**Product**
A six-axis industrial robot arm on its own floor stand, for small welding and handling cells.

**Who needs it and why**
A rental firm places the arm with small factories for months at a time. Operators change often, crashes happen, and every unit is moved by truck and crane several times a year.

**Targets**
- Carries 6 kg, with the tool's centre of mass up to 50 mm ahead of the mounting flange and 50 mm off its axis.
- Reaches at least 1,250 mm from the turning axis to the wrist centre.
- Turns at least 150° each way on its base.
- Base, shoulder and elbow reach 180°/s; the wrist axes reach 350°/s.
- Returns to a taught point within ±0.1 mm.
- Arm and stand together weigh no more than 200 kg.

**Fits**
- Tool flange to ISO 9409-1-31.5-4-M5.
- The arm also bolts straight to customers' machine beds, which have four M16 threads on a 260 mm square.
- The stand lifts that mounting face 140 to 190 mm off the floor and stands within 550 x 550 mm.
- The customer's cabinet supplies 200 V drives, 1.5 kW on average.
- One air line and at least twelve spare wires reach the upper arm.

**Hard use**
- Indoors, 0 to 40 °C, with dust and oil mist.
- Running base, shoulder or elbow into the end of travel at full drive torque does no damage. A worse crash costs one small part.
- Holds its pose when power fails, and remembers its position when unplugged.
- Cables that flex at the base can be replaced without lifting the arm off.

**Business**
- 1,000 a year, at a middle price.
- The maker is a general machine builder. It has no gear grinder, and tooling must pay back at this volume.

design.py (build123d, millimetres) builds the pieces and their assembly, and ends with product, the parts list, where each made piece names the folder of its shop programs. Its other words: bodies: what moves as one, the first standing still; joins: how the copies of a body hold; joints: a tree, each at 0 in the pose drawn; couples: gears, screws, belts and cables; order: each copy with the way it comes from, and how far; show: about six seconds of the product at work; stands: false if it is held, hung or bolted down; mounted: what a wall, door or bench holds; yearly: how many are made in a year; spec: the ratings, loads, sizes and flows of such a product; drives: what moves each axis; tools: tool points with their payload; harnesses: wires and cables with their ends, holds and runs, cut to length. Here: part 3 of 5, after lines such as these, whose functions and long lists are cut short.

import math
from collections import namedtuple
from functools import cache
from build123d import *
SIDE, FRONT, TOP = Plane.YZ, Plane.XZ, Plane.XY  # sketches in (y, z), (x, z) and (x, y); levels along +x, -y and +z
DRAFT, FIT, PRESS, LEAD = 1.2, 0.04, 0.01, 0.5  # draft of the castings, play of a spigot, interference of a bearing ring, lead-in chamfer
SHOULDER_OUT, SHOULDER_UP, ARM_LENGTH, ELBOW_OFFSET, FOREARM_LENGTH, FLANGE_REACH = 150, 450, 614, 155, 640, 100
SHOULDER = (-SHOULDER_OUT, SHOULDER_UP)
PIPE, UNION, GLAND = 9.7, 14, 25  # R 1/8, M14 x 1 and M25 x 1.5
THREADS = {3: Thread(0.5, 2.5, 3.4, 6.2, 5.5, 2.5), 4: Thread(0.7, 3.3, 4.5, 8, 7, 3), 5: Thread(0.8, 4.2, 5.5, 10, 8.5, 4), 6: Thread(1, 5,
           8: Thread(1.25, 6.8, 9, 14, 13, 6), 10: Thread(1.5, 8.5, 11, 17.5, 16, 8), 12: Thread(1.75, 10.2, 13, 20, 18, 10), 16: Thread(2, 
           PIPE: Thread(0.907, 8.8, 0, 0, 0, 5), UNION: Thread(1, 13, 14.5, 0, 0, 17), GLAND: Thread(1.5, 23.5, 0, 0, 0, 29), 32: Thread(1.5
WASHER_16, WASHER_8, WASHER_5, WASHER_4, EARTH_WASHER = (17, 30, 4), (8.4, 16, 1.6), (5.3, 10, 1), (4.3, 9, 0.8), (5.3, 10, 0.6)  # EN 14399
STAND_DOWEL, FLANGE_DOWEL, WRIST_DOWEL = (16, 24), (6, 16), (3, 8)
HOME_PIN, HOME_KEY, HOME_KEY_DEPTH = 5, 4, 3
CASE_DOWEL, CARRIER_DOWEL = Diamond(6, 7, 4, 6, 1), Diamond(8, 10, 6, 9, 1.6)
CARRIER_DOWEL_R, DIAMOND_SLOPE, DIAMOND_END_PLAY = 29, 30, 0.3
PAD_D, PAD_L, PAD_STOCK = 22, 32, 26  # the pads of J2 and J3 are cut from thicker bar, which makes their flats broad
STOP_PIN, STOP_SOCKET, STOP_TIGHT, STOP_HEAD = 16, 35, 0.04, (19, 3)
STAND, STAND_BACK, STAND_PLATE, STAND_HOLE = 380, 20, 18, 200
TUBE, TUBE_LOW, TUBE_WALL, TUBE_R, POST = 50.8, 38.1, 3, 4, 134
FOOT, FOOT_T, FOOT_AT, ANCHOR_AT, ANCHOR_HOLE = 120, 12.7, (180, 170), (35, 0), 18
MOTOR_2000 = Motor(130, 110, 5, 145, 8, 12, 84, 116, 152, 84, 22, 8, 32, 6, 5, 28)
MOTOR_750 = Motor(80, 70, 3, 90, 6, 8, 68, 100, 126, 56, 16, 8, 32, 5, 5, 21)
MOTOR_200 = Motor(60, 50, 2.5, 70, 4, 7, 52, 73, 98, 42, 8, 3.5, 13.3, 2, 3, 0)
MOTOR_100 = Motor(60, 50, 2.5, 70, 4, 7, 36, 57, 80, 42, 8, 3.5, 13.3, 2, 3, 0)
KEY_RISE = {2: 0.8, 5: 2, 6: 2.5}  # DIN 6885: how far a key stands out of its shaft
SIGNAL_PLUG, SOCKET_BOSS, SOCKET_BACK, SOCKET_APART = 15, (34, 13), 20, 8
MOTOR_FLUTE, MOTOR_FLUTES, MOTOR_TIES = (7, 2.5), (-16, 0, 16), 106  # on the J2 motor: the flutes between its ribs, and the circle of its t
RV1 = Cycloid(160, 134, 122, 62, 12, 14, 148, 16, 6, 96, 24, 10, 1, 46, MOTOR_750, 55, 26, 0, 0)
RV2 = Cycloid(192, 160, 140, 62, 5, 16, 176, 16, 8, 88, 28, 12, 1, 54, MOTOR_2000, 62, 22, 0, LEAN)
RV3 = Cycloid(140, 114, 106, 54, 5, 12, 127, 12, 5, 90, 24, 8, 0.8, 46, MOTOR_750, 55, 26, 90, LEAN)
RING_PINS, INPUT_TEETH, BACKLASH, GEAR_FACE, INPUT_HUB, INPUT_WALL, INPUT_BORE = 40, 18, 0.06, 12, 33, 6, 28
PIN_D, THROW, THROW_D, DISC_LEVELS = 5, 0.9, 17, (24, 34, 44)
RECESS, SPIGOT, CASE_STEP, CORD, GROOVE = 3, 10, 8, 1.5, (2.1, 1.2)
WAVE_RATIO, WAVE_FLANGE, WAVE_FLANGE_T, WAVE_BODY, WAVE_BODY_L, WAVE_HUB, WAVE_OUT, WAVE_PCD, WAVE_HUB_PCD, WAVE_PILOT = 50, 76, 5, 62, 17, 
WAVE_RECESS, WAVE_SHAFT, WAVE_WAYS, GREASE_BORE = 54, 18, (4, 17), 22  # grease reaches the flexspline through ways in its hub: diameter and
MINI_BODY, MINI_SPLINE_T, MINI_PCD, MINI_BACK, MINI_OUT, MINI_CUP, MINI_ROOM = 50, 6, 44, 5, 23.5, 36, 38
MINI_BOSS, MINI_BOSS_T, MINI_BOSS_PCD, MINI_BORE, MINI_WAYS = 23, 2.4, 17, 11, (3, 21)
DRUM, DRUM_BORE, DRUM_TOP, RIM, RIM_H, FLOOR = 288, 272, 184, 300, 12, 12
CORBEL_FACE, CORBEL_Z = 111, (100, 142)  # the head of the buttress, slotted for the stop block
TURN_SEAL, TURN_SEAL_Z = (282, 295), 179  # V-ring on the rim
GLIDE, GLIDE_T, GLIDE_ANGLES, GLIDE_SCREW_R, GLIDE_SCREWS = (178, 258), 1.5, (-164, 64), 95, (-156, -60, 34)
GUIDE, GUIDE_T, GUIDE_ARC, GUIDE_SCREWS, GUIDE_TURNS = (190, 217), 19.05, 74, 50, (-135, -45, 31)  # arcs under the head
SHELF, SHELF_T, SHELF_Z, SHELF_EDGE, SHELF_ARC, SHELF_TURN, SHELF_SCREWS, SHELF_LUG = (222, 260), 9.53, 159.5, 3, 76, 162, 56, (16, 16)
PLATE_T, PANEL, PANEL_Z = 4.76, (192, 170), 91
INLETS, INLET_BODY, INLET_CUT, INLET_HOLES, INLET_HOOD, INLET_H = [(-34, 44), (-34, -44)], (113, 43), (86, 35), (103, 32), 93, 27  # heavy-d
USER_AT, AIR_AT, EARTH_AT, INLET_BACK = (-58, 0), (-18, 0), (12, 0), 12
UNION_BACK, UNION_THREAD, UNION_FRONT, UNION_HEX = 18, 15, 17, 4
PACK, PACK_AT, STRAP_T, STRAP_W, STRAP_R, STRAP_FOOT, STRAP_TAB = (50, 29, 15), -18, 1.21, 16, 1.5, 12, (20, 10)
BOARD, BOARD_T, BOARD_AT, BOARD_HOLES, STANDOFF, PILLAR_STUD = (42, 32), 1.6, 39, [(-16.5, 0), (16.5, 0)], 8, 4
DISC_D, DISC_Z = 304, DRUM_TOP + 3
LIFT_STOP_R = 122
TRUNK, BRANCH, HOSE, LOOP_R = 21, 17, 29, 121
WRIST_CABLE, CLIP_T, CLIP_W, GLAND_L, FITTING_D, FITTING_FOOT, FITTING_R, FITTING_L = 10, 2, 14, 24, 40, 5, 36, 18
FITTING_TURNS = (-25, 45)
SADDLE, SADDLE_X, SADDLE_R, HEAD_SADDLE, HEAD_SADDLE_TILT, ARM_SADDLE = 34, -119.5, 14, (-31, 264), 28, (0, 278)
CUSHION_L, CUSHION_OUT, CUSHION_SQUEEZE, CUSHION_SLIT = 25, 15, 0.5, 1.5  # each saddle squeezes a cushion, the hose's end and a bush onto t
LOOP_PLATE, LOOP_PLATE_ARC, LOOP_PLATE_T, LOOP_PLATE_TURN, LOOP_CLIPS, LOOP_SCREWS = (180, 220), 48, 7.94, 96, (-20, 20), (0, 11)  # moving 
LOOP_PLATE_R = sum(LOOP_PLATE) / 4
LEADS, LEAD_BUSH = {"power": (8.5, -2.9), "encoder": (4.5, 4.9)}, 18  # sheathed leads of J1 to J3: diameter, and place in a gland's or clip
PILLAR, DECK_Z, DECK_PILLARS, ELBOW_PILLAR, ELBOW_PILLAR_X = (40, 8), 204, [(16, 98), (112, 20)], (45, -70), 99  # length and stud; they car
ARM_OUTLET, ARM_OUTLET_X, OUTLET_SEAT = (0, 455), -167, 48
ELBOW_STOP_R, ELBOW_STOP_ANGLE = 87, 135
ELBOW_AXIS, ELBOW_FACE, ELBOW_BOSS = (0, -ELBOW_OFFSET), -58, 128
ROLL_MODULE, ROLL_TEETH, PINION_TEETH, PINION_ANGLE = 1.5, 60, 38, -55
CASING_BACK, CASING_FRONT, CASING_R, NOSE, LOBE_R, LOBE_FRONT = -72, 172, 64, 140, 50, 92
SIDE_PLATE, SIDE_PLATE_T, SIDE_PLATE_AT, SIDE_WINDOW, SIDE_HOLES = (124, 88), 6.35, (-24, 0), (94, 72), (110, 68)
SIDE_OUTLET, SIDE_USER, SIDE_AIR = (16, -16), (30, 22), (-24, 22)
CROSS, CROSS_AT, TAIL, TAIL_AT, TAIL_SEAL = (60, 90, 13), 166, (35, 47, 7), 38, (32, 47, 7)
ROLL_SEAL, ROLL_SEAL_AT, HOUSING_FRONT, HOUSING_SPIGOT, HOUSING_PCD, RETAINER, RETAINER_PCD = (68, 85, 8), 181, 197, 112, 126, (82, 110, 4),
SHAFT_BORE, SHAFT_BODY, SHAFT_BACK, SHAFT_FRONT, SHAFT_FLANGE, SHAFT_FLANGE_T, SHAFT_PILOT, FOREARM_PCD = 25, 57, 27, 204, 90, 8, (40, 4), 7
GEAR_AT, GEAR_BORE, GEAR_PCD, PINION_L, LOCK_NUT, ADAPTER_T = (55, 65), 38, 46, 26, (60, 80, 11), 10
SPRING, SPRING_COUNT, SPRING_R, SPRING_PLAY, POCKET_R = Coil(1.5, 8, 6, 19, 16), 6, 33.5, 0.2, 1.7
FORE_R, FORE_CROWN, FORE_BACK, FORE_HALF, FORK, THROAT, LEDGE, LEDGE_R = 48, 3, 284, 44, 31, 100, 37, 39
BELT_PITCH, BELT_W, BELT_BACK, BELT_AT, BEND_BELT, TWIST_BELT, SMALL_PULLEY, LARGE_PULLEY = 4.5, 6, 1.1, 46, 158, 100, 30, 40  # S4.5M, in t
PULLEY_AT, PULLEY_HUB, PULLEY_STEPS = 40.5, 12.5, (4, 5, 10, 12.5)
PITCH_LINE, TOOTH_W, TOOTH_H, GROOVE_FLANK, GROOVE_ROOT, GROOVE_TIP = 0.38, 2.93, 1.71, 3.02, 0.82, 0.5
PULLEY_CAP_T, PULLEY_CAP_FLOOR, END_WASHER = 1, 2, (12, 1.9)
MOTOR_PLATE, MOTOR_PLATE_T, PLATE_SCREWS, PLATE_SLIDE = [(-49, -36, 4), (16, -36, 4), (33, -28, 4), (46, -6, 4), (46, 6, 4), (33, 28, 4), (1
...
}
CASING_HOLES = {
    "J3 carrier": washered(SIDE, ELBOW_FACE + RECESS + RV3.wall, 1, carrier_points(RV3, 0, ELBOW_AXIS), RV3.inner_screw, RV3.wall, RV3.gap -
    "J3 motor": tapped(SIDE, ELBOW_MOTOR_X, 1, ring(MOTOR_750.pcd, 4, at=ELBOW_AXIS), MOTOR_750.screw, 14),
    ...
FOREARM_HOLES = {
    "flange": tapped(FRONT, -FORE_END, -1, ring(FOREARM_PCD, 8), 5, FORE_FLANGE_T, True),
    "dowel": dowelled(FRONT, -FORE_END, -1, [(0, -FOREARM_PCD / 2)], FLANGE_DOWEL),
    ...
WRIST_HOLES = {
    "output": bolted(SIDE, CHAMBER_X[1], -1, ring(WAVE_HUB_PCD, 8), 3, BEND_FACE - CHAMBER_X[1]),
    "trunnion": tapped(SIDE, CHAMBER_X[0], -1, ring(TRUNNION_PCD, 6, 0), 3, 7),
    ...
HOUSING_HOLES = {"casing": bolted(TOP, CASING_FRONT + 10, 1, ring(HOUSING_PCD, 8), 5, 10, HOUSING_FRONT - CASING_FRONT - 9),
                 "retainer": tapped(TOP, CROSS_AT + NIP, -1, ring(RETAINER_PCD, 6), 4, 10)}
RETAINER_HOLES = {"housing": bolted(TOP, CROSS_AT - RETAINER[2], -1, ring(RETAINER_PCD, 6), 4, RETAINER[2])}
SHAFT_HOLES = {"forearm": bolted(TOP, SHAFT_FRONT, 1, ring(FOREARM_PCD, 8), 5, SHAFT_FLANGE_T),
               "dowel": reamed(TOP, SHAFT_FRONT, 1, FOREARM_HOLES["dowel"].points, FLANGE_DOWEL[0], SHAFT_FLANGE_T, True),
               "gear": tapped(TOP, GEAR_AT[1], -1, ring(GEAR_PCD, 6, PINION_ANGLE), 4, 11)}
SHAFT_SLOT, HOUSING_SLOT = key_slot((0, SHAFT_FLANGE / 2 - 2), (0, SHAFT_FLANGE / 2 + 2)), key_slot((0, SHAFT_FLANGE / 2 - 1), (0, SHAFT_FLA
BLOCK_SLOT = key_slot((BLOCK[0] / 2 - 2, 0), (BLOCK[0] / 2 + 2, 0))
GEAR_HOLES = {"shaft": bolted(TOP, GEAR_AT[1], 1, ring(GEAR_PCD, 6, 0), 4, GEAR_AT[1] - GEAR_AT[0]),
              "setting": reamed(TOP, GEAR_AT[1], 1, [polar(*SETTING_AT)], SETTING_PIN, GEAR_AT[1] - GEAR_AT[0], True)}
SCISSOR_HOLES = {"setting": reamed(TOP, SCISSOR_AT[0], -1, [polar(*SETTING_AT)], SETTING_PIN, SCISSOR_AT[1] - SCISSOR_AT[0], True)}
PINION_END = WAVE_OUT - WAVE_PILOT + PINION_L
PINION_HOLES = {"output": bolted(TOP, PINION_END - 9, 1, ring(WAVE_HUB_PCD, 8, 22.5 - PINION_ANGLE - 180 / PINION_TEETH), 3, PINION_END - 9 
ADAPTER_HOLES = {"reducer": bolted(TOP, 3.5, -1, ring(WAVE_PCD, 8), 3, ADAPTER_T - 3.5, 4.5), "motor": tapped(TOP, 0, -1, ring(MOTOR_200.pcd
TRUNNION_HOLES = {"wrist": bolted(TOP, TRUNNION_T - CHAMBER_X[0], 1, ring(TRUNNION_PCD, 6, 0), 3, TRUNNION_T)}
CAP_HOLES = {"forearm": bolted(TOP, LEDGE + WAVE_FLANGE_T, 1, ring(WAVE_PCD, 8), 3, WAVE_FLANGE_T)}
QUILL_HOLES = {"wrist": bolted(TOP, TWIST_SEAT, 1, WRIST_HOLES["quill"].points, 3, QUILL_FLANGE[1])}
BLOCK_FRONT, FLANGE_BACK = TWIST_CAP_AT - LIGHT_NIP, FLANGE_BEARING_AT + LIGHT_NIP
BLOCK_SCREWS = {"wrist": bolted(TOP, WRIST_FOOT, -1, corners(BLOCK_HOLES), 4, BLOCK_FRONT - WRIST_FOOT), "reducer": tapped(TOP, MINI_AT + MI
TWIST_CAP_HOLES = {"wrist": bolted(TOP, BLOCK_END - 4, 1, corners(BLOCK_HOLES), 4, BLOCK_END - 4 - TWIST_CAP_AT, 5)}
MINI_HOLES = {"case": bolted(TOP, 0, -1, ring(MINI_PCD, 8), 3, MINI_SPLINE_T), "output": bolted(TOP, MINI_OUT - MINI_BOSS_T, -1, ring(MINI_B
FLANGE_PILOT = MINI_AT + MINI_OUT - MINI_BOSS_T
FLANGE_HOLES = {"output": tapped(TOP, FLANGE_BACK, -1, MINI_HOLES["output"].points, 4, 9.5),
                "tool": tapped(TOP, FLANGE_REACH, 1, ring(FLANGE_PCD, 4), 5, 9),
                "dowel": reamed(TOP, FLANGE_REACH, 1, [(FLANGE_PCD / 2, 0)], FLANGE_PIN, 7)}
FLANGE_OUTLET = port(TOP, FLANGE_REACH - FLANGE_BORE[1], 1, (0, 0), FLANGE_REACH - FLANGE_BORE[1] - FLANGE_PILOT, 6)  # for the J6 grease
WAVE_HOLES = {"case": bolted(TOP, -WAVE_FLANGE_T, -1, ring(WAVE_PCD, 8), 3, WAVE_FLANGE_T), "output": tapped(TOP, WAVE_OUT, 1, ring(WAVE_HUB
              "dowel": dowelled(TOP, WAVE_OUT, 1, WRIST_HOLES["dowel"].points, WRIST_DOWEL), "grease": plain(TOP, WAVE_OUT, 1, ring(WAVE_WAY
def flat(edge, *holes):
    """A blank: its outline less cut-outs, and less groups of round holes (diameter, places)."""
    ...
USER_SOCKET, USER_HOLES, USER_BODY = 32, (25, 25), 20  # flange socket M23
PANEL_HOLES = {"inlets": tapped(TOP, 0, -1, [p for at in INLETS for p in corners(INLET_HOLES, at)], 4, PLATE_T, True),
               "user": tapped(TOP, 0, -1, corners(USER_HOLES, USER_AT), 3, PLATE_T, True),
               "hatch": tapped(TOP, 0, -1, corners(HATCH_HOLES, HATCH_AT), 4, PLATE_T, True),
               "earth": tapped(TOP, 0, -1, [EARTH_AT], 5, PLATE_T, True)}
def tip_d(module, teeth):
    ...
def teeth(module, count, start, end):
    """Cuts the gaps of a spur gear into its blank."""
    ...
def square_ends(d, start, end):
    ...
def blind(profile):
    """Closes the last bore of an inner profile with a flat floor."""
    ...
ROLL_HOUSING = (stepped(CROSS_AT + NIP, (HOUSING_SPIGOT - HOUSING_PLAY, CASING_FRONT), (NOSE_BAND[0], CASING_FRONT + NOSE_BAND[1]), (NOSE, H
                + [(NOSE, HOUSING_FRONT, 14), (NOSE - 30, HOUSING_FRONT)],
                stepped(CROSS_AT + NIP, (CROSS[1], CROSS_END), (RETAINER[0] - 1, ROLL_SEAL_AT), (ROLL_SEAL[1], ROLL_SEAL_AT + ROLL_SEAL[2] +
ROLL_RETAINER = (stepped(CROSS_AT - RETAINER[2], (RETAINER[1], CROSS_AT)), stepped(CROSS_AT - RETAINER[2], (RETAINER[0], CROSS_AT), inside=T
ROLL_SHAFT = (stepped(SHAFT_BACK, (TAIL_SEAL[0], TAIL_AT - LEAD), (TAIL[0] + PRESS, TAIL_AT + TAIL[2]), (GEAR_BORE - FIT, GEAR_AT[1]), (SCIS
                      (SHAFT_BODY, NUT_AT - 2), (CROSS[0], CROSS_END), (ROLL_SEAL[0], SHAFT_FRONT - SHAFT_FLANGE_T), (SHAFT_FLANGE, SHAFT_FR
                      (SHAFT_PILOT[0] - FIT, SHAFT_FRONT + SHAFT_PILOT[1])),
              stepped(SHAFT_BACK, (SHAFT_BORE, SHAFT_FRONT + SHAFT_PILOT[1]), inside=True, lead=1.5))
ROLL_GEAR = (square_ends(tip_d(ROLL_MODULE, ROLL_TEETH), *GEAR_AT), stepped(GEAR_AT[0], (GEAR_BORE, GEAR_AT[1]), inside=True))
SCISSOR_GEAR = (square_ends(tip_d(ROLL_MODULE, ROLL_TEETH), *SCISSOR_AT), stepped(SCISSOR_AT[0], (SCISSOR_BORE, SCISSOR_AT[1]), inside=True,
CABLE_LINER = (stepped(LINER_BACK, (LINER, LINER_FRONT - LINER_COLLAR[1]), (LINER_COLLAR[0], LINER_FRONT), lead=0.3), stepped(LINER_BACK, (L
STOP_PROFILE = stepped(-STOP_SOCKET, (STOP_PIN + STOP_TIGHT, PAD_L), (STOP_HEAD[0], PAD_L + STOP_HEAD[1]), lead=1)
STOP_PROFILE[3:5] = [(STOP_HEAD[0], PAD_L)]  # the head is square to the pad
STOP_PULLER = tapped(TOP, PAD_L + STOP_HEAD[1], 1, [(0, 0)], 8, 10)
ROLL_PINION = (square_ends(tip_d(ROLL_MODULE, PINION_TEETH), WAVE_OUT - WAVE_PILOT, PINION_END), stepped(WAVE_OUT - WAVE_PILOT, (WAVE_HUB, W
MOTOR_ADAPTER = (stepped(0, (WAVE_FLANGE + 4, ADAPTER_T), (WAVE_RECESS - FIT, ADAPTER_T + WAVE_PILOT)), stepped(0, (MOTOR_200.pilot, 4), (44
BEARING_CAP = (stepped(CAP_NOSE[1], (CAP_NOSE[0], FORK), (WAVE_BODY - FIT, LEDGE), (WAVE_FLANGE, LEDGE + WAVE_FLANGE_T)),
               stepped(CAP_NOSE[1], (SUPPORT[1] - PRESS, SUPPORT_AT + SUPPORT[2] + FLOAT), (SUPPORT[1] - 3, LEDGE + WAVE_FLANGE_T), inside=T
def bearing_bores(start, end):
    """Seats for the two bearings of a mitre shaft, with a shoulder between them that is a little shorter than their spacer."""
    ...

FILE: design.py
WRIST_TRUNNION = (stepped(-CHAMBER_X[0] - 3, (CHAMBER - FIT, -CHAMBER_X[0]), (TRUNNION, TRUNNION_T - CHAMBER_X[0]), (SUPPORT_SEAL[0], SUPPORT_AT), (SUPPORT[0] + PRESS, PULLEY_AT)),
                  stepped(*bearing_bores(-CHAMBER_X[0] - 3, PULLEY_AT), (SMALL_BEARING[1] - PRESS, PULLEY_AT), inside=True, lead=0.3))
TWIST_QUILL = (stepped(INNER_BEARING, (QUILL - FIT, QUILL_SEAT), (QUILL_FLANGE[0], TWIST_SEAT)),
               stepped(*bearing_bores(INNER_BEARING, TWIST_SEAT), (SMALL_BEARING[1] - PRESS, TWIST_SEAT), inside=True, lead=0.3))
BLOCK_BORE = stepped(WRIST_FOOT, (MINI_BODY, MINI_AT + MINI_SPLINE_T), (MINI_ROOM, FLANGE_BEARING_AT - SHIM_T), (FLANGE_BEARING[1], BLOCK_FRONT), inside=True, lead=0.3)
TWIST_CAP_BORE = stepped(TWIST_CAP_AT, (FLANGE_BEARING[1], FLANGE_SHOULDER), (MINI_ROOM, FLANGE_SEAL_AT - 0.8), (FLANGE + 3, FLANGE_SEAL_AT), (FLANGE_SEAL[1], BLOCK_END), inside=True, lead=0.3)
TOOL_FLANGE = (stepped(FLANGE_PILOT, (MINI_BORE - FIT, FLANGE_BACK), (FLANGE_BEARING[0], FLANGE_SHOULDER + SHIM_T), (CLAMP_RING[0], FLANGE_SEAL_AT), (FLANGE, FLANGE_REACH)),
               [(0, FLANGE_PILOT)] + blind(stepped(FLANGE_REACH, (FLANGE_BORE[0], FLANGE_REACH - FLANGE_BORE[1]), inside=True))[::-1])


def turned_piece(profiles, holes):
    with BuildPart() as part:
        sleeve(*profiles)
        drill(*holes.values())
    return part.part


def make_roll_housing():
    with BuildPart() as part:
        add(turned_piece(ROLL_HOUSING, HOUSING_HOLES))
        prism(TOP, HOUSING_SLOT, HOUSING_FRONT - HOME_KEY_DEPTH, HOUSING_FRONT, CUT)
    return part.part


def make_roll_retainer():
    return turned_piece(ROLL_RETAINER, RETAINER_HOLES)


def make_roll_shaft():
    with BuildPart() as part:
        add(turned_piece(ROLL_SHAFT, SHAFT_HOLES))
        prism(TOP, SHAFT_SLOT, SHAFT_FRONT - SHAFT_FLANGE_T, SHAFT_FRONT, CUT)
    return part.part


def make_cable_liner():
    with BuildPart() as part:
        sleeve(*CABLE_LINER)
    return part.part


def make_stop_pin():
    with BuildPart() as part:
        sleeve(STOP_PROFILE)
        drill(STOP_PULLER)
    return part.part


def make_j1_stop_pad():
    return washer(STOP_PIN, PAD_D, PAD_L)


def lug_pad(radius):
    """Its flats lie along the drafted sides of the lugs, which run toward the joint's axis on -x."""
    half, lean = PAD_D / 2 + PAD_L * math.tan(math.radians(DRAFT)), PAD_D / 2 / radius
    near, far = half * (1 - lean), half * (1 + lean)
    block = Solid.extrude_taper(outline([(-half, -near), (half, -far), (half, far), (-half, near)]), (0, 0, PAD_L + 1), DRAFT)
    with BuildPart() as part:
        disc(TOP, PAD_STOCK, 0, PAD_L)
        add(block, mode=KEEP)
        disc(TOP, STOP_PIN, 0, PAD_L, mode=CUT)
    return part.part


def make_j2_stop_pad():
    return lug_pad(LIFT_STOP_R)


def make_j3_stop_pad():
    return lug_pad(ELBOW_STOP_R)


def spring_pockets(way):
    """Each takes half a spring at its free length; the corners are relieved at the end on which the spring bears."""
    half, seat = SPRING.outer / 2 + SPRING_PLAY, -SPRING.fitted / 2
    with BuildSketch() as pocket:
        add(rounded((2 * half, SPRING.free + 2), POCKET_R, (SPRING_R, way * (seat + SPRING.free / 2 + 1))))
        add(wrap([(SPRING_R + side * half, way * (seat + POCKET_R), POCKET_R) for side in (-1, 1)]))
    return [pocket.sketch.face().rotate(Axis.Z, 360 * k / SPRING_COUNT) for k in range(SPRING_COUNT)]


def split_gear(profiles, holes):
    """One half of the sprung pair; its pockets lie in the face from which it is drilled."""
    face, way = holes["setting"].level, holes["setting"].way
    with BuildPart() as part:
        sleeve(*profiles)
        drill(*holes.values())
        for pocket in spring_pockets(way):
            prism(TOP, pocket, face, face - way * (SPRING.outer / 2 + SPRING_PLAY), CUT)
        teeth(ROLL_MODULE, ROLL_TEETH, *[level for _, level in profiles[0]])
    return part.part


def make_roll_gear():
    return split_gear(ROLL_GEAR, GEAR_HOLES)


def make_scissor_gear():
    return split_gear(SCISSOR_GEAR, SCISSOR_HOLES)


def make_scissor_spring():
    with BuildPart() as part:
        sleeve(square_ends(SPRING.outer, 0, SPRING.fitted), square_ends(SPRING.outer - 2 * SPRING.wire, 0, SPRING.fitted))
    return part.part


def make_roll_pinion():
    with BuildPart() as part:
        sleeve(*ROLL_PINION)
        drill(*PINION_HOLES.values())
        teeth(ROLL_MODULE, PINION_TEETH, PINION_END - PINION_L, PINION_END)
    return part.part


def make_motor_adapter():
    return turned_piece(MOTOR_ADAPTER, ADAPTER_HOLES)


def make_bearing_cap():
    return turned_piece(BEARING_CAP, CAP_HOLES)


def make_wrist_trunnion():
    return turned_piece(WRIST_TRUNNION, TRUNNION_HOLES)


def make_twist_quill():
    return turned_piece(TWIST_QUILL, QUILL_HOLES)


def bored_block(inside, holes):
    start, end = inside[0][1], inside[-1][1]
    with BuildPart() as part:
        prism(TOP, rounded(BLOCK, BLOCK_R), start, end)
        turned(TOP, [(0, start), *inside, (0, end)], mode=CUT)
        drill(*holes.values())
    return part.part


def make_twist_housing():
    return bored_block(BLOCK_BORE, BLOCK_SCREWS)


def make_twist_cap():
    with BuildPart() as part:
        add(bored_block(TWIST_CAP_BORE, TWIST_CAP_HOLES))
        prism(TOP, BLOCK_SLOT, BLOCK_END - HOME_KEY_DEPTH, BLOCK_END, CUT)
    return part.part


def make_tool_flange():
    return turned_piece(TOOL_FLANGE, {**FLANGE_HOLES, "outlet": FLANGE_OUTLET})


def pulley_profiles(count):
    hub, rim, seat, end = PULLEY_STEPS
    outside = stepped(0, (PULLEY_HUB, hub), lead=0.3)[:2] + [(PULLEY_HUB, hub)] + square_ends(pulley_d(count) + 4, hub, rim) + square_ends(pulley_d(count), rim, end)
    return outside, stepped(0, (MOTOR_100.shaft, seat), (pulley_d(count) - 10, end), inside=True, lead=0.3)


def groove_centres(count):
    """For the groove on +x, the centres of its root, of its flank on the +y side."""
    rim = pulley_d(count) / 2
    flank = Vector(rim + PITCH_LINE, -TOOTH_W / 2)
    root = Vector(flank.X - math.sqrt((GROOVE_FLANK - GROOVE_ROOT) ** 2 - flank.Y ** 2), 0)
    inside, apart = rim - GROOVE_TIP, GROOVE_FLANK + GROOVE_TIP
    angle = math.atan2(flank.Y, flank.X) + math.acos((inside ** 2 + flank.length ** 2 - apart ** 2) / (2 * inside * flank.length))
    return root, flank, Vector(polar(inside, math.degrees(angle)))


def pulley_groove(count):
    root, flank, tip = groove_centres(count)
    low, high = (flank + (centre - flank).normalized() * GROOVE_FLANK for centre in (root, tip))
    crest = tip + tip.normalized() * GROOVE_TIP
    with BuildSketch() as sketch:
        with BuildLine():
            RadiusArc(low, high, GROOVE_FLANK)
            RadiusArc(high, crest, -GROOVE_TIP)
            Polyline(crest, crest + Vector(1, 0), (crest.X + 1, 0))
            mirror(about=FRONT)
            ThreePointArc(low, root - Vector(GROOVE_ROOT, 0), (low.X, -low.Y))
        make_face()
    return sketch.sketch.face()


def pulley(count):
    with BuildPart() as part:
        sleeve(*pulley_profiles(count))
        with BuildSketch(TOP.offset(PULLEY_STEPS[1])):
            with PolarLocations(0, count):
                add(pulley_groove(count))
        extrude(amount=PULLEY_STEPS[3], mode=CUT)
        keyway(MOTOR_100.shaft, MOTOR_100.key, 0, PULLEY_STEPS[2])
    return part.part


def make_small_pulley():
    return pulley(SMALL_PULLEY)


PULLEY_CAP = (square_ends(pulley_d(SMALL_PULLEY) - 10.2, *PULLEY_STEPS[2:]) + square_ends(pulley_d(SMALL_PULLEY) + 4, PULLEY_STEPS[3], PULLEY_STEPS[3] + PULLEY_CAP_T),
              square_ends(THREADS[3].clear, PULLEY_STEPS[2], PULLEY_STEPS[2] + PULLEY_CAP_FLOOR) + square_ends(8, PULLEY_STEPS[2] + PULLEY_CAP_FLOOR, PULLEY_STEPS[3] + PULLEY_CAP_T))


def make_pulley_cap():
    """End washer and outer belt flange in one."""
    with BuildPart() as part:
        sleeve(*PULLEY_CAP)
    return part.part


def make_large_pulley():
    return pulley(LARGE_PULLEY)


SHAFT_END, KEY_L = MOTOR_100.reach - MOTOR_100.shoulder, 8  # the keyed end that all small shafts share


def mitre_shaft_profile(seat):
    return stepped(MITRE_BACK - 11, (MITRE_BORE - 0.02, MITRE_BACK), (COLLAR[0], INNER_BEARING), (SMALL_BEARING[0], seat), (SMALL_BEARING[0] - 0.02, seat + SHAFT_END), lead=0.3)


def key_outline(width, length, middle):
    return wrap([(0, middle - (length - width) / 2, width / 2), (0, middle + (length - width) / 2, width / 2)])


def end_hole(level, way=1, size=3):
    return tapped(TOP, level, way, [(0, 0)], size, 3 * size - 1)


KEY_FLOOR = MOTOR_100.shaft / 2 + KEY_RISE[MOTOR_100.key] - MOTOR_100.key


def keyseat(seat):
    """It runs out at the shaft's end, so that the key can be pushed in after the hub."""
    return key_outline(MOTOR_100.key, 2 * KEY_L, seat + (SHAFT_END + KEY_L) / 2)


def mitre_shaft(seat):
    with BuildPart() as part:
        sleeve(mitre_shaft_profile(seat))
        prism(SIDE, span(-MITRE_BORE, MITRE_BORE, MITRE_SCREW - 2, MITRE_SCREW + 2), MITRE_FLAT, MITRE_BORE, CUT)
        prism(SIDE, keyseat(seat), KEY_FLOOR, MITRE_BORE, CUT)
        drill(end_hole(seat + SHAFT_END))
    return part.part


def make_twist_input_shaft():
    return mitre_shaft(PULLEY_AT)


def make_twist_shaft():
    return mitre_shaft(TWIST_SEAT)


def spacer_profiles(seat):
    """It takes the end screw's force from one inner ring to the other, past the balls; the lip seal runs on the short one."""
    ends = INNER_BEARING + SMALL_BEARING[2], seat - SMALL_BEARING[2]
    return stepped(ends[0], (TWIST_SEAL[0], ends[1]), lead=0.3), square_ends(SMALL_BEARING[0] + 0.2, *ends)


def make_short_spacer():
    with BuildPart() as part:
        sleeve(*spacer_profiles(PULLEY_AT))
    return part.part


def make_long_spacer():
    with BuildPart() as part:
        sleeve(*spacer_profiles(TWIST_SEAT))
    return part.part


# ---------------------------------------------------------------- bought: motors
def motor_section(m, less=0):
    half, corner = m.frame / 2 - less, (m.pcd - THREADS[m.screw].head - 2) / math.sqrt(2) - m.frame / 2
    return outline([(*polar(math.hypot(half, corner), quarter + side * math.degrees(math.atan2(corner, half))), 3) for quarter in (0, 90, 180, 270) for side in (-1, 1)])


def motor_holes(m):
    return bolted(TOP, -m.flange, -1, ring(m.pcd, 4), m.screw, m.flange)


def motor_sockets(m):
    """The mouths of the power and the encoder socket, with z the way their plugs come out."""
    if not m.plug:
        return [facing(TOP, -SOCKET_BACK, -1, (side * SOCKET_APART, m.frame / 2 + SOCKET_BOSS[1] / 2 + 1)) for side in (-1, 1)]
    return [facing(SIDE, 22, 1, (m.frame / 2 + m.plug / 2 + 2, m.plug - m.stator)), facing(SIDE, 22, 1, (m.cap / 2 + SIGNAL_PLUG / 2 + 7, 12 - m.length))]


def stator(m):
    with BuildPart() as part:
        prism(TOP, rounded((m.frame, m.frame), 8), -m.flange, 0)
        prism(TOP, motor_section(m), -m.stator, -m.flange)
        if m is MOTOR_2000:
            with BuildSketch(TOP.offset(-m.flange - 6)):
                with PolarLocations(m.frame / 2, 4), Locations([(0, across) for across in MOTOR_FLUTES]):
                    RectangleRounded(2 * MOTOR_FLUTE[1], MOTOR_FLUTE[0], 2)
            extrude(amount=m.flange + 12 - m.stator, mode=CUT)
        sleeve(stepped(-1, (m.pilot - FIT, m.pilot_l)))
        mouth = motor_sockets(m)[0].position
        if m.plug:
            prism(SIDE, rounded((m.plug + 8, m.plug + 4), 6, (mouth.Y - 2, mouth.Z)), -14, 12)
            disc(SIDE, m.plug, 12, mouth.X, (mouth.Y, mouth.Z))
            disc(SIDE, m.plug - 3, mouth.X - 1.5, mouth.X, (mouth.Y, mouth.Z), CUT)
        else:
            prism(TOP, rounded((SOCKET_BOSS[0], 2 * SOCKET_BOSS[1]), 2, (0, m.frame / 2)), -SOCKET_BACK, -m.flange - 1)
            for socket, size in zip(motor_sockets(m), ((10, 7), (16, 5.4))):
                prism(TOP, rounded(size, 0, (socket.position.X, mouth.Y)), mouth.Z, mouth.Z + 6, CUT)
        turned(TOP, [(0, -m.stator), *square_ends(m.shaft + 4.1, -m.stator, 5 - m.stator), *square_ends(m.frame / 2 + 1, 5 - m.stator, -m.flange),
                     *square_ends(m.shaft + 4.1, -m.flange, m.pilot_l), (0, m.pilot_l)], mode=CUT)
        drill(motor_holes(m))
    return part.part

def brake(m):
    """Spring-applied, released by 24 V."""
    with BuildPart() as part:
        prism(TOP, motor_section(m, 2), -m.brake, -m.stator)
        chamfer(part.faces().sort_by(Axis.Z)[0].edges(), 2)
        if m is MOTOR_2000:
            add([facing(TOP, -m.brake, -1, at) * cap_screw(5, 5) for at in ring(MOTOR_TIES, 4)])
        disc(TOP, m.shaft + 5, -m.brake, -m.stator, mode=CUT)
        disc(TOP, m.cap + 2, -m.stator - 6, -m.stator, mode=CUT)
    return part.part


def encoder(m):
    with BuildPart() as part:
        turned(TOP, [(0, -m.length), (m.cap, -m.length, 5), (m.cap, -m.brake), (m.cap - 8, -m.brake), (m.cap - 8, 8 - m.length), (0, 8 - m.length)])
        if m.plug:
            mouth = motor_sockets(m)[1].position
            prism(SIDE, rounded((SIGNAL_PLUG + 11, SIGNAL_PLUG + 4), 4, (mouth.Y - 4, mouth.Z)), -10, 10)
            disc(SIDE, SIGNAL_PLUG, 10, mouth.X, (mouth.Y, mouth.Z))
            disc(SIDE, SIGNAL_PLUG - 3, mouth.X - 1.5, mouth.X, (mouth.Y, mouth.Z), CUT)
    return part.part


def fitted_key(m, middle, length):
    prism(SIDE, key_outline(m.key, length, middle), 0, m.shaft / 2 + KEY_RISE[m.key])


def rotor(m):
    """Shaft with magnets, brake disc, code disc and fitted key."""
    journal = m.shaft + 4
    with BuildPart() as part:
        sleeve(stepped(-m.brake - 10, (m.cap - 14, -m.brake - 8), (journal, -m.stator - 5), (m.cap, -m.stator - 1), (journal, 5.2 - m.stator),
                       (m.frame / 2, -m.flange - 0.2), (journal, m.shoulder), (m.shaft - 0.02, m.reach), lead=0.3))
        fitted_key(m, (m.shoulder + m.reach) / 2, m.reach - m.shoulder - 2)
        drill(end_hole(m.reach, 1, m.end_screw))
    return part.part


# ---------------------------------------------------------------- bought: reducers
def crank_radius(rv):
    return rv.module * (INPUT_TEETH + rv.teeth) / 2


def case_holes(rv):
    """J1 is bolted through its flange; the others have it tapped."""
    if rv is RV1:
        return bolted(TOP, rv.start, -1, ring(rv.pcd, rv.count), rv.screw, rv.thick)
    return tapped(TOP, rv.start + rv.thick, 1, ring(rv.pcd, rv.count, 180 / rv.count + rv.lean), rv.screw, rv.thick, True)


def carrier_holes(rv):
    return tapped(TOP, 0, -1, carrier_points(rv), rv.inner_screw, rv.inner_screw + 9)


def seal_groove(bore_d, level, way):
    turned(TOP, square_ends(bore_d - 0.4, level, level - way * GROOVE[1]) + square_ends(bore_d - 0.4 + 2 * GROOVE[0], level - way * GROOVE[1], level), mode=CUT)


def seal_sizes(rv):
    return rv.body + 1, rv.carrier - 6


def pin_circle(rv):
    return rv.carrier - 12


def carrier_posts(rv, more=0):
    near, far = tip_d(rv.module, INPUT_TEETH) + 3, pin_circle(rv) / 2 - 20
    return [wrap([(*polar(near, side), 4 + more), *[(*polar(far, side + k * rv.inner_step), 7 + more) for k in (-1, 1)]]) for side in (90, 270)]


def cycloid_case(rv):
    seat, (front, _, back) = rv.start + rv.thick, DISC_LEVELS
    with BuildPart() as part:
        sleeve(stepped(RECESS + 1, (rv.body, rv.start), (rv.flange, seat), (rv.body - FIT, seat + SPIGOT), (rv.body - CASE_STEP, rv.length), lead=0.4),
               square_ends(rv.carrier + 0.1, RECESS + 1, front + 0.05) + square_ends(pin_circle(rv), front + 0.05, back - 0.05) + square_ends(pin_circle(rv) + 4.1, back - 0.05, rv.length))
        with BuildSketch(TOP.offset(front + 0.05)):
            with PolarLocations(pin_circle(rv) / 2, RING_PINS):
                Circle(PIN_D / 2)
        extrude(amount=back - front - 0.1)
        seal_groove(seal_sizes(rv)[0], seat, 1)
        drill(case_holes(rv), diamond_socket(seat, 1, polar(rv.pcd / 2, rv.lean), CASE_DOWEL))
    return part.part


def cycloid_carrier(rv):
    """Two flanges on the case's angular-contact bearings, joined by posts through the discs."""
    front, _, back = DISC_LEVELS
    with BuildPart() as part:
        for d, start, end in ((rv.carrier - FIT, 0, front), (pin_circle(rv) + 4, back, rv.length)):
            sleeve(stepped(start, (d, end), lead=0.4), square_ends(tip_d(rv.module, INPUT_TEETH) + 4, start, end))
        for post in carrier_posts(rv):
            prism(TOP, post, front, back)
        for at in ring(2 * crank_radius(rv), 2, 0):
            turned(TOP, [(0, 0), *square_ends(tip_d(rv.module, rv.teeth) + 1.5, 0, GEAR_FACE + 2), *square_ends(12.1, GEAR_FACE + 2, back + 8), (0, back + 8)], at, CUT)
        seal_groove(seal_sizes(rv)[1], 0, -1)
        drill(carrier_holes(rv), diamond_socket(0, -1, (0, CARRIER_DOWEL_R), CARRIER_DOWEL))
    return part.part


def cycloid_crank(rv):
    front, middle, back = DISC_LEVELS
    with BuildPart() as part:
        sleeve(square_ends(tip_d(rv.module, rv.teeth), 2, GEAR_FACE) + square_ends(12, GEAR_FACE, back + 7))
        for throw, start, end in ((THROW, front + 0.1, middle), (-THROW, middle, back - 0.1)):
            disc(TOP, THROW_D, start, end, polar(throw, -180 / rv.teeth))
        teeth(rv.module, rv.teeth, 2, GEAR_FACE)
    return part.part


def cycloid_disc(rv):
    """It has one lobe fewer than the case has pins."""
    def rim(turn):
        pin, throw = Vector(polar(pin_circle(rv) / 2, turn)), Vector(polar(THROW, RING_PINS * turn))
        return pin - throw - (pin - throw * RING_PINS).normalized() * (PIN_D / 2 + 0.1)

    lobes = RING_PINS - 1
    with BuildPart() as part:
        with BuildSketch(TOP.offset(0.3)):
            with BuildLine():
                for k in range(lobes):
                    Spline([rim((k + (1 - math.cos(n * math.pi / 12)) / 2) * 360 / lobes) for n in range(13)])
            make_face()
            add([circle(tip_d(rv.module, INPUT_TEETH) + 4), *[circle(THROW_D + 0.1, at) for at in ring(2 * crank_radius(rv), 2, 0)], *carrier_posts(rv, THROW + 0.5)], mode=CUT)
        extrude(amount=DISC_LEVELS[1] - DISC_LEVELS[0] - 0.6)
    return part.part


def wave_case(mouth=WAVE_RECESS):
    """Circular spline and outer ring of the crossed roller bearing; the back takes a motor's adapter, or is shut round the input shaft."""
    with BuildPart() as part:
        sleeve(stepped(-WAVE_FLANGE_T, (WAVE_FLANGE, 0), (WAVE_BODY - FIT, WAVE_BODY_L)),
               square_ends(mouth, -WAVE_FLANGE_T, -2.1) + square_ends(45.1, -2.1, 9) + square_ends(52.1, 9, 14) + square_ends(WAVE_HUB + 0.1, 14, WAVE_BODY_L))
        drill(WAVE_HOLES["case"])
    return part.part


def wave_output():
    """Flexspline cup on the bearing's inner ring."""
    with BuildPart() as part:
        sleeve(stepped(-2, (45, 9.05), (52, 13.95), (WAVE_HUB - FIT, WAVE_OUT), lead=0.3), square_ends(43, -2, 8) + square_ends(12.1, 8, 14) + [(0, 14), (0, WAVE_OUT)])
        drill(WAVE_HOLES["output"], WAVE_HOLES["dowel"], WAVE_HOLES["grease"])
    return part.part


def wave_cam(across, start, end):
    with BuildSketch() as oval:
        Ellipse(across / 2, across / 2 - 0.8)
    prism(TOP, oval.sketch.face(), start, end)


def keyed_generator(hub, across, back, cam):
    """An end washer and screw hold it against its shaft's shoulder."""
    seat = back + PULLEY_STEPS[2]
    with BuildPart() as part:
        sleeve(stepped(back, (hub, cam[1]), lead=0.3))
        wave_cam(across, *cam)
        disc(TOP, MOTOR_100.shaft, back, seat, mode=CUT)
        disc(TOP, END_WASHER[0] + 1, seat, cam[1] + 1, mode=CUT)
        keyway(MOTOR_100.shaft, MOTOR_100.key, back, seat)
    return part.part


def roll_wave_generator():
    return keyed_generator(WAVE_SHAFT, 42.9, MOTOR_200.shoulder - WAVE_FLANGE_T - ADAPTER_T, (-1, 5))


BEND_SHAFT_END = LEDGE - PULLEY_AT - SHAFT_END


def bend_wave_generator():
    with BuildPart() as part:
        sleeve(stepped(BEND_SHAFT_END, (MOTOR_100.shaft - 0.02, LEDGE - PULLEY_AT), (WAVE_SHAFT, 7.9), (12, 13.9), lead=0.3))
        wave_cam(42.9, -1, 5)
        fitted_key(MOTOR_100, BEND_SHAFT_END + SHAFT_END / 2, KEY_L)
        drill(end_hole(BEND_SHAFT_END, -1))
    return part.part


def mini_case():
    """Circular spline."""
    return turned_piece((stepped(0, (MINI_BODY - FIT, MINI_SPLINE_T), lead=0.3), square_ends(MINI_CUP + 0.1, 0, MINI_SPLINE_T)), {"case": MINI_HOLES["case"]})


def mini_output():
    floor = MINI_OUT - MINI_BOSS_T
    outside = square_ends(MINI_CUP, 0, floor + 0.5) + square_ends(MINI_BOSS, floor + 0.5, MINI_OUT)
    return turned_piece((outside, square_ends(MINI_CUP - 1, 0, floor) + square_ends(MINI_BORE, floor, MINI_OUT)), {"output": MINI_HOLES["output"]})


def mini_wave_generator():
    front = PULLEY_STEPS[2] - MINI_BACK
    with BuildPart() as part:
        add(keyed_generator(PULLEY_HUB, MINI_CUP - 1.1, -MINI_BACK, (0.5, front)))
        drill(plain(TOP, front, 1, ring(MINI_WAYS[1], 4), MINI_WAYS[0], front))
    return part.part


def mitre_gear():
    """Stock mitre gear, module 1; the apex of its cones is the origin."""
    cone = MITRE_TEETH / math.sqrt(2)
    inner = 1 - MITRE_FACE / cone
    edge = lambda rise, share=1: (share * (cone + rise) * math.sqrt(2), share * (cone - rise) / math.sqrt(2))
    gap = [(-1.25, 0.4), (-0.5, 0.66), (0, 0.85), (0.5, 1.11), (1.1, 1.48)]
    point = lambda rise, half, share: Vector(*polar(edge(rise, share)[0] / 2, math.degrees(2 * half / edge(rise)[0])), edge(rise, share)[1])
    cutter = Solid.make_loft([Wire.make_polygon([point(r, h, share) for r, h in gap] + [point(r, -h, share) for r, h in gap[::-1]]) for share in (inner - 0.05, 1.05)], True)
    with BuildPart() as part:
        sleeve([edge(-1.6, inner), edge(1, inner), edge(1), edge(-2.8), (MITRE_HUB, MITRE_BACK)], square_ends(MITRE_BORE, edge(-1.6, inner)[1], MITRE_BACK))
        add([cutter.rotate(Axis.Z, 360 * k / MITRE_TEETH) for k in range(MITRE_TEETH)], mode=CUT)
        drill(MITRE_HOLE)
    return part.part


MITRE_HOLE = tapped(SIDE, MITRE_HUB / 2, 1, [(0, MITRE_SCREW)], 3, MITRE_HUB / 2 - 2, True)


def belt(centres, driven):
    """The teeth that lie in the pulleys' grooves are left off"""
    wheels = [(0, 0, pulley_d(driven) / 2), (centres, 0, pulley_d(SMALL_PULLEY) / 2)]
    slant = math.degrees(math.asin((wheels[0][2] - wheels[1][2]) / centres))
    with BuildSketch() as tooth:
        add(span(-TOOTH_W, TOOTH_W, -PITCH_LINE - TOOTH_H, 0))
        for side in (-1, 1):
            add(circle(2 * TOOTH_W, (side * TOOTH_W / 2, 0)), mode=KEEP)
    with BuildPart() as part:
        with BuildSketch():
            add(wrap([(a, b, r + BELT_BACK) for a, b, r in wheels]))
            add(wrap(wheels), mode=CUT)
            for side in (-1, 1):
                with Locations(Rot(0, 0, -side * slant) * Pos(centres / 2, side * (wheels[0][2] + PITCH_LINE)) * Rot(0, 0, 90 - 90 * side)):
                    with GridLocations(BELT_PITCH, 0, int((centres - 24) / BELT_PITCH), 1):
                        add(tooth.sketch)
        extrude(amount=BELT_W)
    return part.part


# ---------------------------------------------------------------- bought: standard parts
def cap_screw(size, length):
    thread = THREADS[size]
    with BuildPart() as part:
        sleeve([(0.76 * size, -length), (size, 0.12 * size - length), (size, 0), (thread.head, 0), (thread.head, 0.9 * size), (0.9 * thread.head, size)])
        hexagon(thread.key, 0.45 * size, size, CUT)
    return part.part


def anchor_bolt():
    """What lies in the floor is left off"""
    with BuildPart() as part:
        hexagon(24, 0, 10)
        disc(TOP, 16, -FOOT_T, 0)
    return part.part


def set_screw(size, length, key):
    with BuildPart() as part:
        sleeve(stepped(-length, (size, 0), lead=0.3))
        hexagon(key, -0.4 * length, 0, CUT)
    return part.part


def washer(bore_d, outside, thickness):
    with BuildPart() as part:
        sleeve(square_ends(outside, 0, thickness), square_ends(bore_d, 0, thickness))
    return part.part


def parallel_key():
    with BuildPart() as part:
        prism(SIDE, key_outline(MOTOR_100.key, KEY_L, 0), KEY_FLOOR, KEY_FLOOR + MOTOR_100.key)
    return part.part


def lock_nut():
    thread, outside, width = LOCK_NUT
    with BuildPart() as part:
        sleeve([(outside, 0), (outside, width - 3), (race_d(CROSS), width)], square_ends(thread, 0, width))
        for at in ring(outside, 4, 0):
            prism(TOP, rounded((7, 7), 0, at), 0, width, CUT)
    return part.part


def race_d(size):
    return size[0] + 0.32 * (size[1] - size[0])


def inner_ring(size):
    return washer(size[0], race_d(size), size[2])


def outer_ring(size):
    """With its rolling elements and shields."""
    land, width = size[0] + size[1] - race_d(size), size[2]
    with BuildPart() as part:
        sleeve(square_ends(size[1], 0, width), square_ends(land, 0, 0.3) + square_ends(race_d(size) + 0.1, 0.3, width - 0.3) + square_ends(land, width - 0.3, width))
    return part.part


def lip_seal(size):
    shaft, outside, width = size
    section = [(1, 0), (1, 1), (0.08, 1), (0, 0.35), (0, 0.2), (0.3, 0.2), (0.3, 0.7), (0.75, 0.7), (0.75, 0)]
    with BuildPart() as part:
        turned(TOP, [(shaft + across * (outside - shaft), along * width) for across, along in section])
    return part.part


def v_ring():
    """As fitted: stretched from its free bore of 247. The head's sole presses its lip down 2.5, of which 1 is drawn."""
    (seat, outside), height = TURN_SEAL, DISC_Z - TURN_SEAL_Z
    with BuildPart() as part:
        turned(TOP, [(seat, 0), (outside, 0), (outside, 5), (seat + 3, 5), (outside, height), (outside - 1, height + 1), (seat, 6.5)])
    return part.part


def dowel(d, length):
    with BuildPart() as part:
        sleeve(stepped(0, (d, length), lead=d / 10))
    return part.part


def diamond_pin(d, length, shank, shank_length, land):
    """Its round shank is pressed in up to the shoulder; its head bears on two lands along y, and is relieved along x."""
    slope = math.tan(math.radians(DIAMOND_SLOPE))
    side = (land + math.sqrt((d - FIT) ** 2 - land ** 2) * slope) / 2
    with BuildPart() as part:
        sleeve(stepped(0, (shank + PRESS, shank_length), (d - FIT, shank_length + length), lead=0.4))
        prism(TOP, flat(circle(2 * d), outline([(side, 0), (0, side / slope), (-side, 0), (0, -side / slope)])), shank_length, shank_length + length, CUT)
    return part.part


def union_nut():
    with BuildPart() as part:
        hexagon(THREADS[UNION].key, 0, UNION_HEX)
        disc(TOP, UNION, 0, UNION_HEX, mode=CUT)
    return part.part


def o_ring(bore_d):
    with BuildPart() as part:
        Torus((bore_d + CORD) / 2, CORD / 2)
    return part.part


def cable_clip(d):
    """Rubber-lined clip; its screw is at the origin and the bundle runs along y."""
    (out, up), half = clip_reach(d), CLIP_W / 2
    with BuildPart() as part:
        disc(FRONT, 2 * up, -half, half, (out, up))
        prism(TOP, span(-half, out, -half, half), 0, CLIP_T)
        disc(FRONT, d, -half, half, (out, up), CUT)
        disc(TOP, THREADS[6].clear, 0, CLIP_T, mode=CUT)
    return part.part


def lead_holes(start, end):
    for d, place in LEADS.values():
        disc(TOP, d, start, end, (0, place), CUT)


def gland():
    """Its thread lies toward -z, and its insert has a round hole for each lead."""
    with BuildPart() as part:
        sleeve(stepped(-8, (GLAND, 0), (GLAND + 2, GLAND_L), lead=1))
        hexagon(THREADS[GLAND].key, 0, 4)
        hexagon(THREADS[GLAND].key, 10, 18)
        lead_holes(-8, GLAND_L)
    return part.part


def lead_bush():
    with BuildPart() as part:
        disc(TOP, LEAD_BUSH, -CLIP_W / 2, CLIP_W / 2)
        lead_holes(-CLIP_W / 2, CLIP_W / 2)
    return part.part


def hose_fitting(thread):
    """45 degree hose fitting, M32 x 1.5 toward -z; it leans toward +x."""
    with BuildPart() as part:
        turned(TOP, [(26, -thread), (32, -thread), (32, 0), (FITTING_D, 0), (FITTING_D, FITTING_FOOT), (26, FITTING_FOOT)])
        revolve(TOP.offset(FITTING_FOOT) * flat(circle(FITTING_D - 6), circle(26)), Axis((FITTING_R, 0, FITTING_FOOT), (0, 1, 0)), 45)
        sleeve(square_ends(FITTING_D, 0, FITTING_L), square_ends(HOSE, 0, FITTING_L), Plane(FITTING_MOUTH))
    return part.part


FITTING_MOUTH = Pos(FITTING_R, 0, FITTING_FOOT) * Rot(0, 45, 0) * Pos(-FITTING_R, 0, 0)
INLET_SCREWS = bolted(TOP, 4, 1, corners(INLET_HOLES), 4, 4)
USER_SCREWS = bolted(TOP, 3, 1, corners(USER_HOLES), 3, 3)


def inlet():
    """Keyed bulkhead connector with its locking lever; the insert reaches through the plate."""
    with BuildPart() as part:
        prism(TOP, rounded(INLET_BODY, 4), 0, 4)
        prism(TOP, rounded((INLET_HOOD, INLET_BODY[1] - 1), 5), 4, INLET_H)
        prism(TOP, rounded((INLET_CUT[0] - 2, INLET_CUT[1] - 2), 3), -INLET_BACK, 0)
        prism(TOP, rounded(INLET_CUT, 3), INLET_H - 12, INLET_H, CUT)
        prism(TOP, flat(rounded((INLET_HOOD + 2.6, 31), 1.5, (0, 11.5)), rounded((INLET_HOOD - 1, 30), 0, (0, 9))), 14, 22)
        drill(INLET_SCREWS)
    return part.part


def user_socket():
    with BuildPart() as part:
        sleeve(stepped(-INLET_BACK, (USER_BODY, 0), (21, 12), (23, 26)))
        prism(TOP, rounded((USER_SOCKET, USER_SOCKET), 3), 0, 3)
        disc(TOP, USER_BODY, 16, 26, mode=CUT)
        drill(USER_SCREWS)
    return part.part


def air_union():
    """A collet and seal at each end; the thread passes the plate and takes a nut."""
    with BuildPart() as part:
        sleeve(stepped(-UNION_BACK, (UNION - 2, -UNION_THREAD), (UNION, UNION_FRONT - 3), (UNION - 2, UNION_FRONT)))
        hexagon(THREADS[UNION].key, 0, UNION_HEX)
        turned(TOP, [(0, -UNION_BACK), *square_ends(6, -UNION_BACK, -3), *square_ends(4, -3, 2), *square_ends(6, 2, UNION_FRONT), (0, UNION_FRONT)], mode=CUT)
    return part.part


def pillar(size, across, length, stud):
    with BuildPart() as part:
        hexagon(across, 0, length)
        disc(TOP, size, -stud, 0)
        disc(TOP, size, length - 2 * size, length, mode=CUT)
    return part.part


def battery_pack():
    with BuildPart() as part:
        Box(*PACK, align=(Align.CENTER, Align.CENTER, Align.MIN))
        fillet(part.edges(), 1.5)
    return part.part


# ---------------------------------------------------------------- places of the repeated parts
def on(frame, holes, lift=0):
    return [frame * spot for spot in spots(holes, lift)]


def up(frame, level, turn=0):
    return frame * Pos(0, 0, level) * Rot(0, 0, turn)


def radial(frame, holes, centre=(0, 0)):
    """The places of holes, each with its x along the radius from a centre."""
    return [up(place, 0, holes.way * math.degrees(math.atan2(b - centre[1], a - centre[0]))) for place, (a, b) in zip(on(frame, holes), holes.points)]


OVER = Rot(180, 0, 0)
STAND_PLACE, POST_AT = Pos(0, STAND_BACK, FOOT_T), (STAND - TUBE) / 2
FEET = [Pos(a * FOOT_AT[0], STAND_BACK + b * FOOT_AT[1]) * Rot(0, 0, 90 - 90 * a) for a, b in corners((2, 2))]
REDUCERS = {"J1": (RV1, up(DRIVE_1, 0, RV1.clock)), "J2": (RV2, up(DRIVE_2, 0, RV2.clock)), "J3": (RV3, up(DRIVE_3, 0, RV3.clock))}
CRANKS = {axis: [up(frame * Pos(side * crank_radius(rv), 0), 0, 180 / rv.teeth) for side in (1, -1)] for axis, (rv, frame) in REDUCERS.items()}
DISCS = {axis: [up(frame, DISC_LEVELS[k], 180 * k) * Pos(THROW, 0) for k in (0, 1)] for axis, (_, frame) in REDUCERS.items()}
ROTORS = {axis: up(frame, 0, REDUCERS[axis][0].clock if axis in REDUCERS else 0) for axis, frame in MOTORS.items()}
PADS = on(BASE, HEAD_HOLES["J1 stop"]) + radial(BASE, HEAD_HOLES["J2 stop"], SHOULDER) + radial(ELBOW, CASING_HOLES["J3 stop"], ELBOW_AXIS)
LOOP_PLACE, SHELF_PLACE, REST_PLACE = up(BASE, DISC_Z, LOOP_PLATE_TURN), up(BASE, SHELF_Z - SHELF_T, SHELF_TURN), BASE * facing(FRONT, -CORBEL_FACE - GUIDE_T, 1)
CLIPS = [up(on(BASE, BASE_HOLES["clip"])[0], 0, 90), *[up(LOOP_PLACE, 0, turn) * facing(TOP, 0, -1, (LOOP_PLATE_R, 0)) for turn in LOOP_CLIPS]]
BRANCH_CLIP = on(ARM, ARM_HOLES["clip"])[0]
PILLAR_FEET = on(BASE, HEAD_HOLES["rear pillar"]) + on(BASE, HEAD_HOLES["side pillar"]) + on(ELBOW, CASING_HOLES["pillar"])
PILLARS = [PILLAR_FEET[0], up(PILLAR_FEET[0], PILLAR[0] + CLIP_T), PILLAR_FEET[1], up(PILLAR_FEET[1], PILLAR[0]), PILLAR_FEET[2]]
LEAD_CLIPS = [up(PILLARS[k], PILLAR[0], turn) for k, turn in ((0, 90), (1, 90), (3, 0), (4, 25))]  # J2, J1, J2 and J3
LEAD_BUSHES = [clip * facing(FRONT, 0, 1, clip_reach(LEAD_BUSH)) for clip in LEAD_CLIPS]
GUIDES = [up(BASE, DISC_Z - GUIDE_T, turn) for turn in GUIDE_TURNS]
SADDLES = [BASE * facing(SIDE, SADDLE_X, -1, HEAD_SADDLE, 180 - HEAD_SADDLE_TILT), ARM * facing(SIDE, SADDLE_X, -1, ARM_SADDLE)]
CUSHIONS, HOSE_BUSHES = ([saddle * facing(FRONT, -out, 1, (0, SADDLE / 2)) for saddle in SADDLES] for out in (CUSHION_OUT, STRAP_W / 2))
FITTINGS = [ARM * facing(SIDE, ARM_OUTLET_X, -1, ARM_OUTLET, FITTING_TURNS[0]), SIDE_PLACE * facing(TOP, 0, -1, SIDE_OUTLET, FITTING_TURNS[1])]
GLANDS = on(BASE, HEAD_HOLES["exit"]) + on(ELBOW, CASING_HOLES["gland"])
INLET_PLACES = [PANEL_PLACE * facing(TOP, 0, -1, at, turn) for at, turn in zip(INLETS, (180, 0))]  # their levers swing away from each other
USER_PLACES = [PANEL_PLACE * facing(TOP, 0, -1, USER_AT), SIDE_PLACE * facing(TOP, 0, -1, SIDE_USER)]
AIR_PLACES = [PANEL_PLACE * facing(TOP, 0, -1, AIR_AT), SIDE_PLACE * facing(TOP, 0, -1, SIDE_AIR)]
UNION_NUTS = [PANEL_PLACE * Pos(*AIR_AT, PLATE_T), SIDE_PLACE * Pos(*SIDE_AIR, SIDE_PLATE_T)]
EARTHS = [PANEL_PLACE * Pos(*EARTH_AT, PLATE_T), *on(ARM, ARM_HOLES["earth"]), *on(BASE, BASE_HOLES["earth"])]
PACK_PLACE, BOARD_PLACE = HATCH_PLACE * Pos(0, PACK_AT, PLATE_T) * Rot(0, 0, 90), HATCH_PLACE * Pos(0, BOARD_AT, PLATE_T + STANDOFF)
TIE_PLACE = ELBOW * facing(FRONT, BRACKET_LEVEL, -1, (0, BRACKET_Z), 180)
REAR_COVER_PLACE = ELBOW * Pos(0, -CASING_BACK, 0) * Rot(0, 0, 90)
COVERS = [FORE * Pos(FORE_HALF, 0, 0), FORE * Pos(-FORE_HALF, 0, 0) * Rot(0, 180, 0)]
GEAR_PLACE, PINION_PLACE = up(ROLL, 0, PINION_ANGLE), up(DRIVE_4, 0, PINION_ANGLE + 180 / PINION_TEETH)
SPRINGS = [up(GEAR_PLACE, GEAR_AT[1], 360 * k / SPRING_COUNT) * facing(FRONT, -SPRING.fitted / 2, 1, (SPRING_R, 0)) for k in range(SPRING_COUNT)]
TWIST = up(DOWN, 0, 180 / MITRE_TEETH)
PULLEYS = [up(MOTORS["J5"], MOTOR_100.shoulder), up(MOTORS["J6"], MOTOR_100.shoulder), up(LEFT, PULLEY_AT), up(RIGHT, PULLEY_AT)]
END_WASHERS = [up(PULLEYS[3], PULLEY_STEPS[2]), up(TWIST, TWIST_SEAT + PULLEY_STEPS[2]), up(ROTORS["J4"], MOTOR_200.shoulder + PULLEY_STEPS[2])]
SMALL_BEARINGS = [up(frame, level) for frame, seat in ((LEFT, PULLEY_AT), (DOWN, TWIST_SEAT)) for level in (INNER_BEARING, seat - SMALL_BEARING[2])]
PLATE_WASHERS = on(FORE, FOREARM_HOLES["right plate"], MOTOR_PLATE_T) + on(FORE, FOREARM_HOLES["left plate"], MOTOR_PLATE_T)
PLUGS = [(body, on(frame, holes[name])[0]) for body, frame, holes in (("base", BASE, BASE_HOLES), ("head", BASE, HEAD_HOLES), ("lower arm", ARM, ARM_HOLES), ("elbow", ELBOW, CASING_HOLES))
         for name in holes if holes[name].thread == PIPE]
WRIST_PLUGS = [on(FORE, WRIST_HOLES[name])[0] for name in ("inlet", "vent", "J6 inlet")] + on(DOWN, FLANGE_OUTLET)

# Dowels by what they clock: size, body, the copy that they are pressed into, places on its face
DOWELS = {
    "stand": (STAND_DOWEL, "base", "Stand top-1", on(up(STAND_PLACE, POST), STAND_HOLES["dowel"])),
    "J1 case": (CASE_DOWEL, "base", "Base-1", radial(BASE, BASE_HOLES["reducer dowel"])),
    **{f"{axis} carrier": (CARRIER_DOWEL, "head", "Head-1", radial(BASE, HEAD_HOLES[f"{axis} dowel"], HEAD_SEATS[f"{axis} carrier"].at)) for axis in ("J1", "J2")},
    **{f"{axis} case": (CASE_DOWEL, "lower arm", "Lower arm-1", radial(ARM, ARM_HOLES[f"{axis} dowel"], ARM_SEATS[f"{axis} case"].at)) for axis in ("J2", "J3")},
    "J3 carrier": (CARRIER_DOWEL, "elbow", "Elbow casing-1", radial(ELBOW, CASING_HOLES["J3 dowel"], ELBOW_AXIS)),
    "forearm": (FLANGE_DOWEL, "forearm", "Roll shaft-1", on(ROLL, SHAFT_HOLES["dowel"])),
    "wrist": (WRIST_DOWEL, "wrist", "Wrist body-1", on(FORE, WRIST_HOLES["dowel"])),
}

# O-rings behind the main motors and the roll housing: bore, body, place. The two small ones lie under the end of the pilot.
# The flanges of the small reducers, the wrist's spigots and the covers are bedded in liquid gasket, which has no thickness here
RINGS = {"Main motor seal-1": (MOTOR_750.pilot - 4, "head", up(MOTORS["J1"], MOTOR_750.pilot_l + GROOVE[1] / 2)),
         "Main motor seal-2": (MOTOR_750.pilot - 4, "elbow", up(MOTORS["J3"], MOTOR_750.pilot_l + GROOVE[1] / 2)),
         "Shoulder motor seal-1": (MOTOR_2000.pilot + 1, "head", up(MOTORS["J2"], GROOVE[1] / 2)),
         "Housing seal-1": (HOUSING_SPIGOT + 1, "elbow", up(ROLL, CASING_FRONT - GROOVE[1] / 2))}

# Cap screws of class 12.9 by what they hold: size, length, body, places.
# Those on turning shafts and gears, and the set screws, go in with thread locker, which is no join here
SCREWS = {
    "base": (16, 40, "base", on(BASE, BASE_HOLES["foot"], WASHER_16[2])),
    "floor clip": (6, 10, "base", [up(CLIPS[0], CLIP_T)]),
    "stop block": (10, 25, "base", on(BASE, STOP_BLOCK_HOLES["base"])),
    "shelf": (4, 12, "base", on(SHELF_PLACE, SHELF_HOLES["base"])),
    "rest": (5, 30, "base", on(BASE, BASE_HOLES["rest"], GUIDE_T)),
    "J1 case": (6, 25, "base", on(DRIVE_1, case_holes(RV1))),
    "panel": (6, 12, "base", on(BASE, BASE_HOLES["panel"], PLATE_T)),
    "inlets": (4, 8, "base", [spot for place in INLET_PLACES for spot in on(place, INLET_SCREWS)]),
    "base socket": (3, 8, "base", on(USER_PLACES[0], USER_SCREWS)),
    "earth": (5, 6, "base", [up(EARTHS[0], EARTH_WASHER[2])]),
    "base earth": (5, 8, "base", [up(EARTHS[2], EARTH_WASHER[2])]),
    "glide": (4, 8, "base", [BASE * Pos(*at, FLOOR + GLIDE_T) for at in BASE_HOLES["glide"].points]),
    "hatch": (4, 10, "base", on(PANEL_PLACE, PANEL_HOLES["hatch"], PLATE_T)),
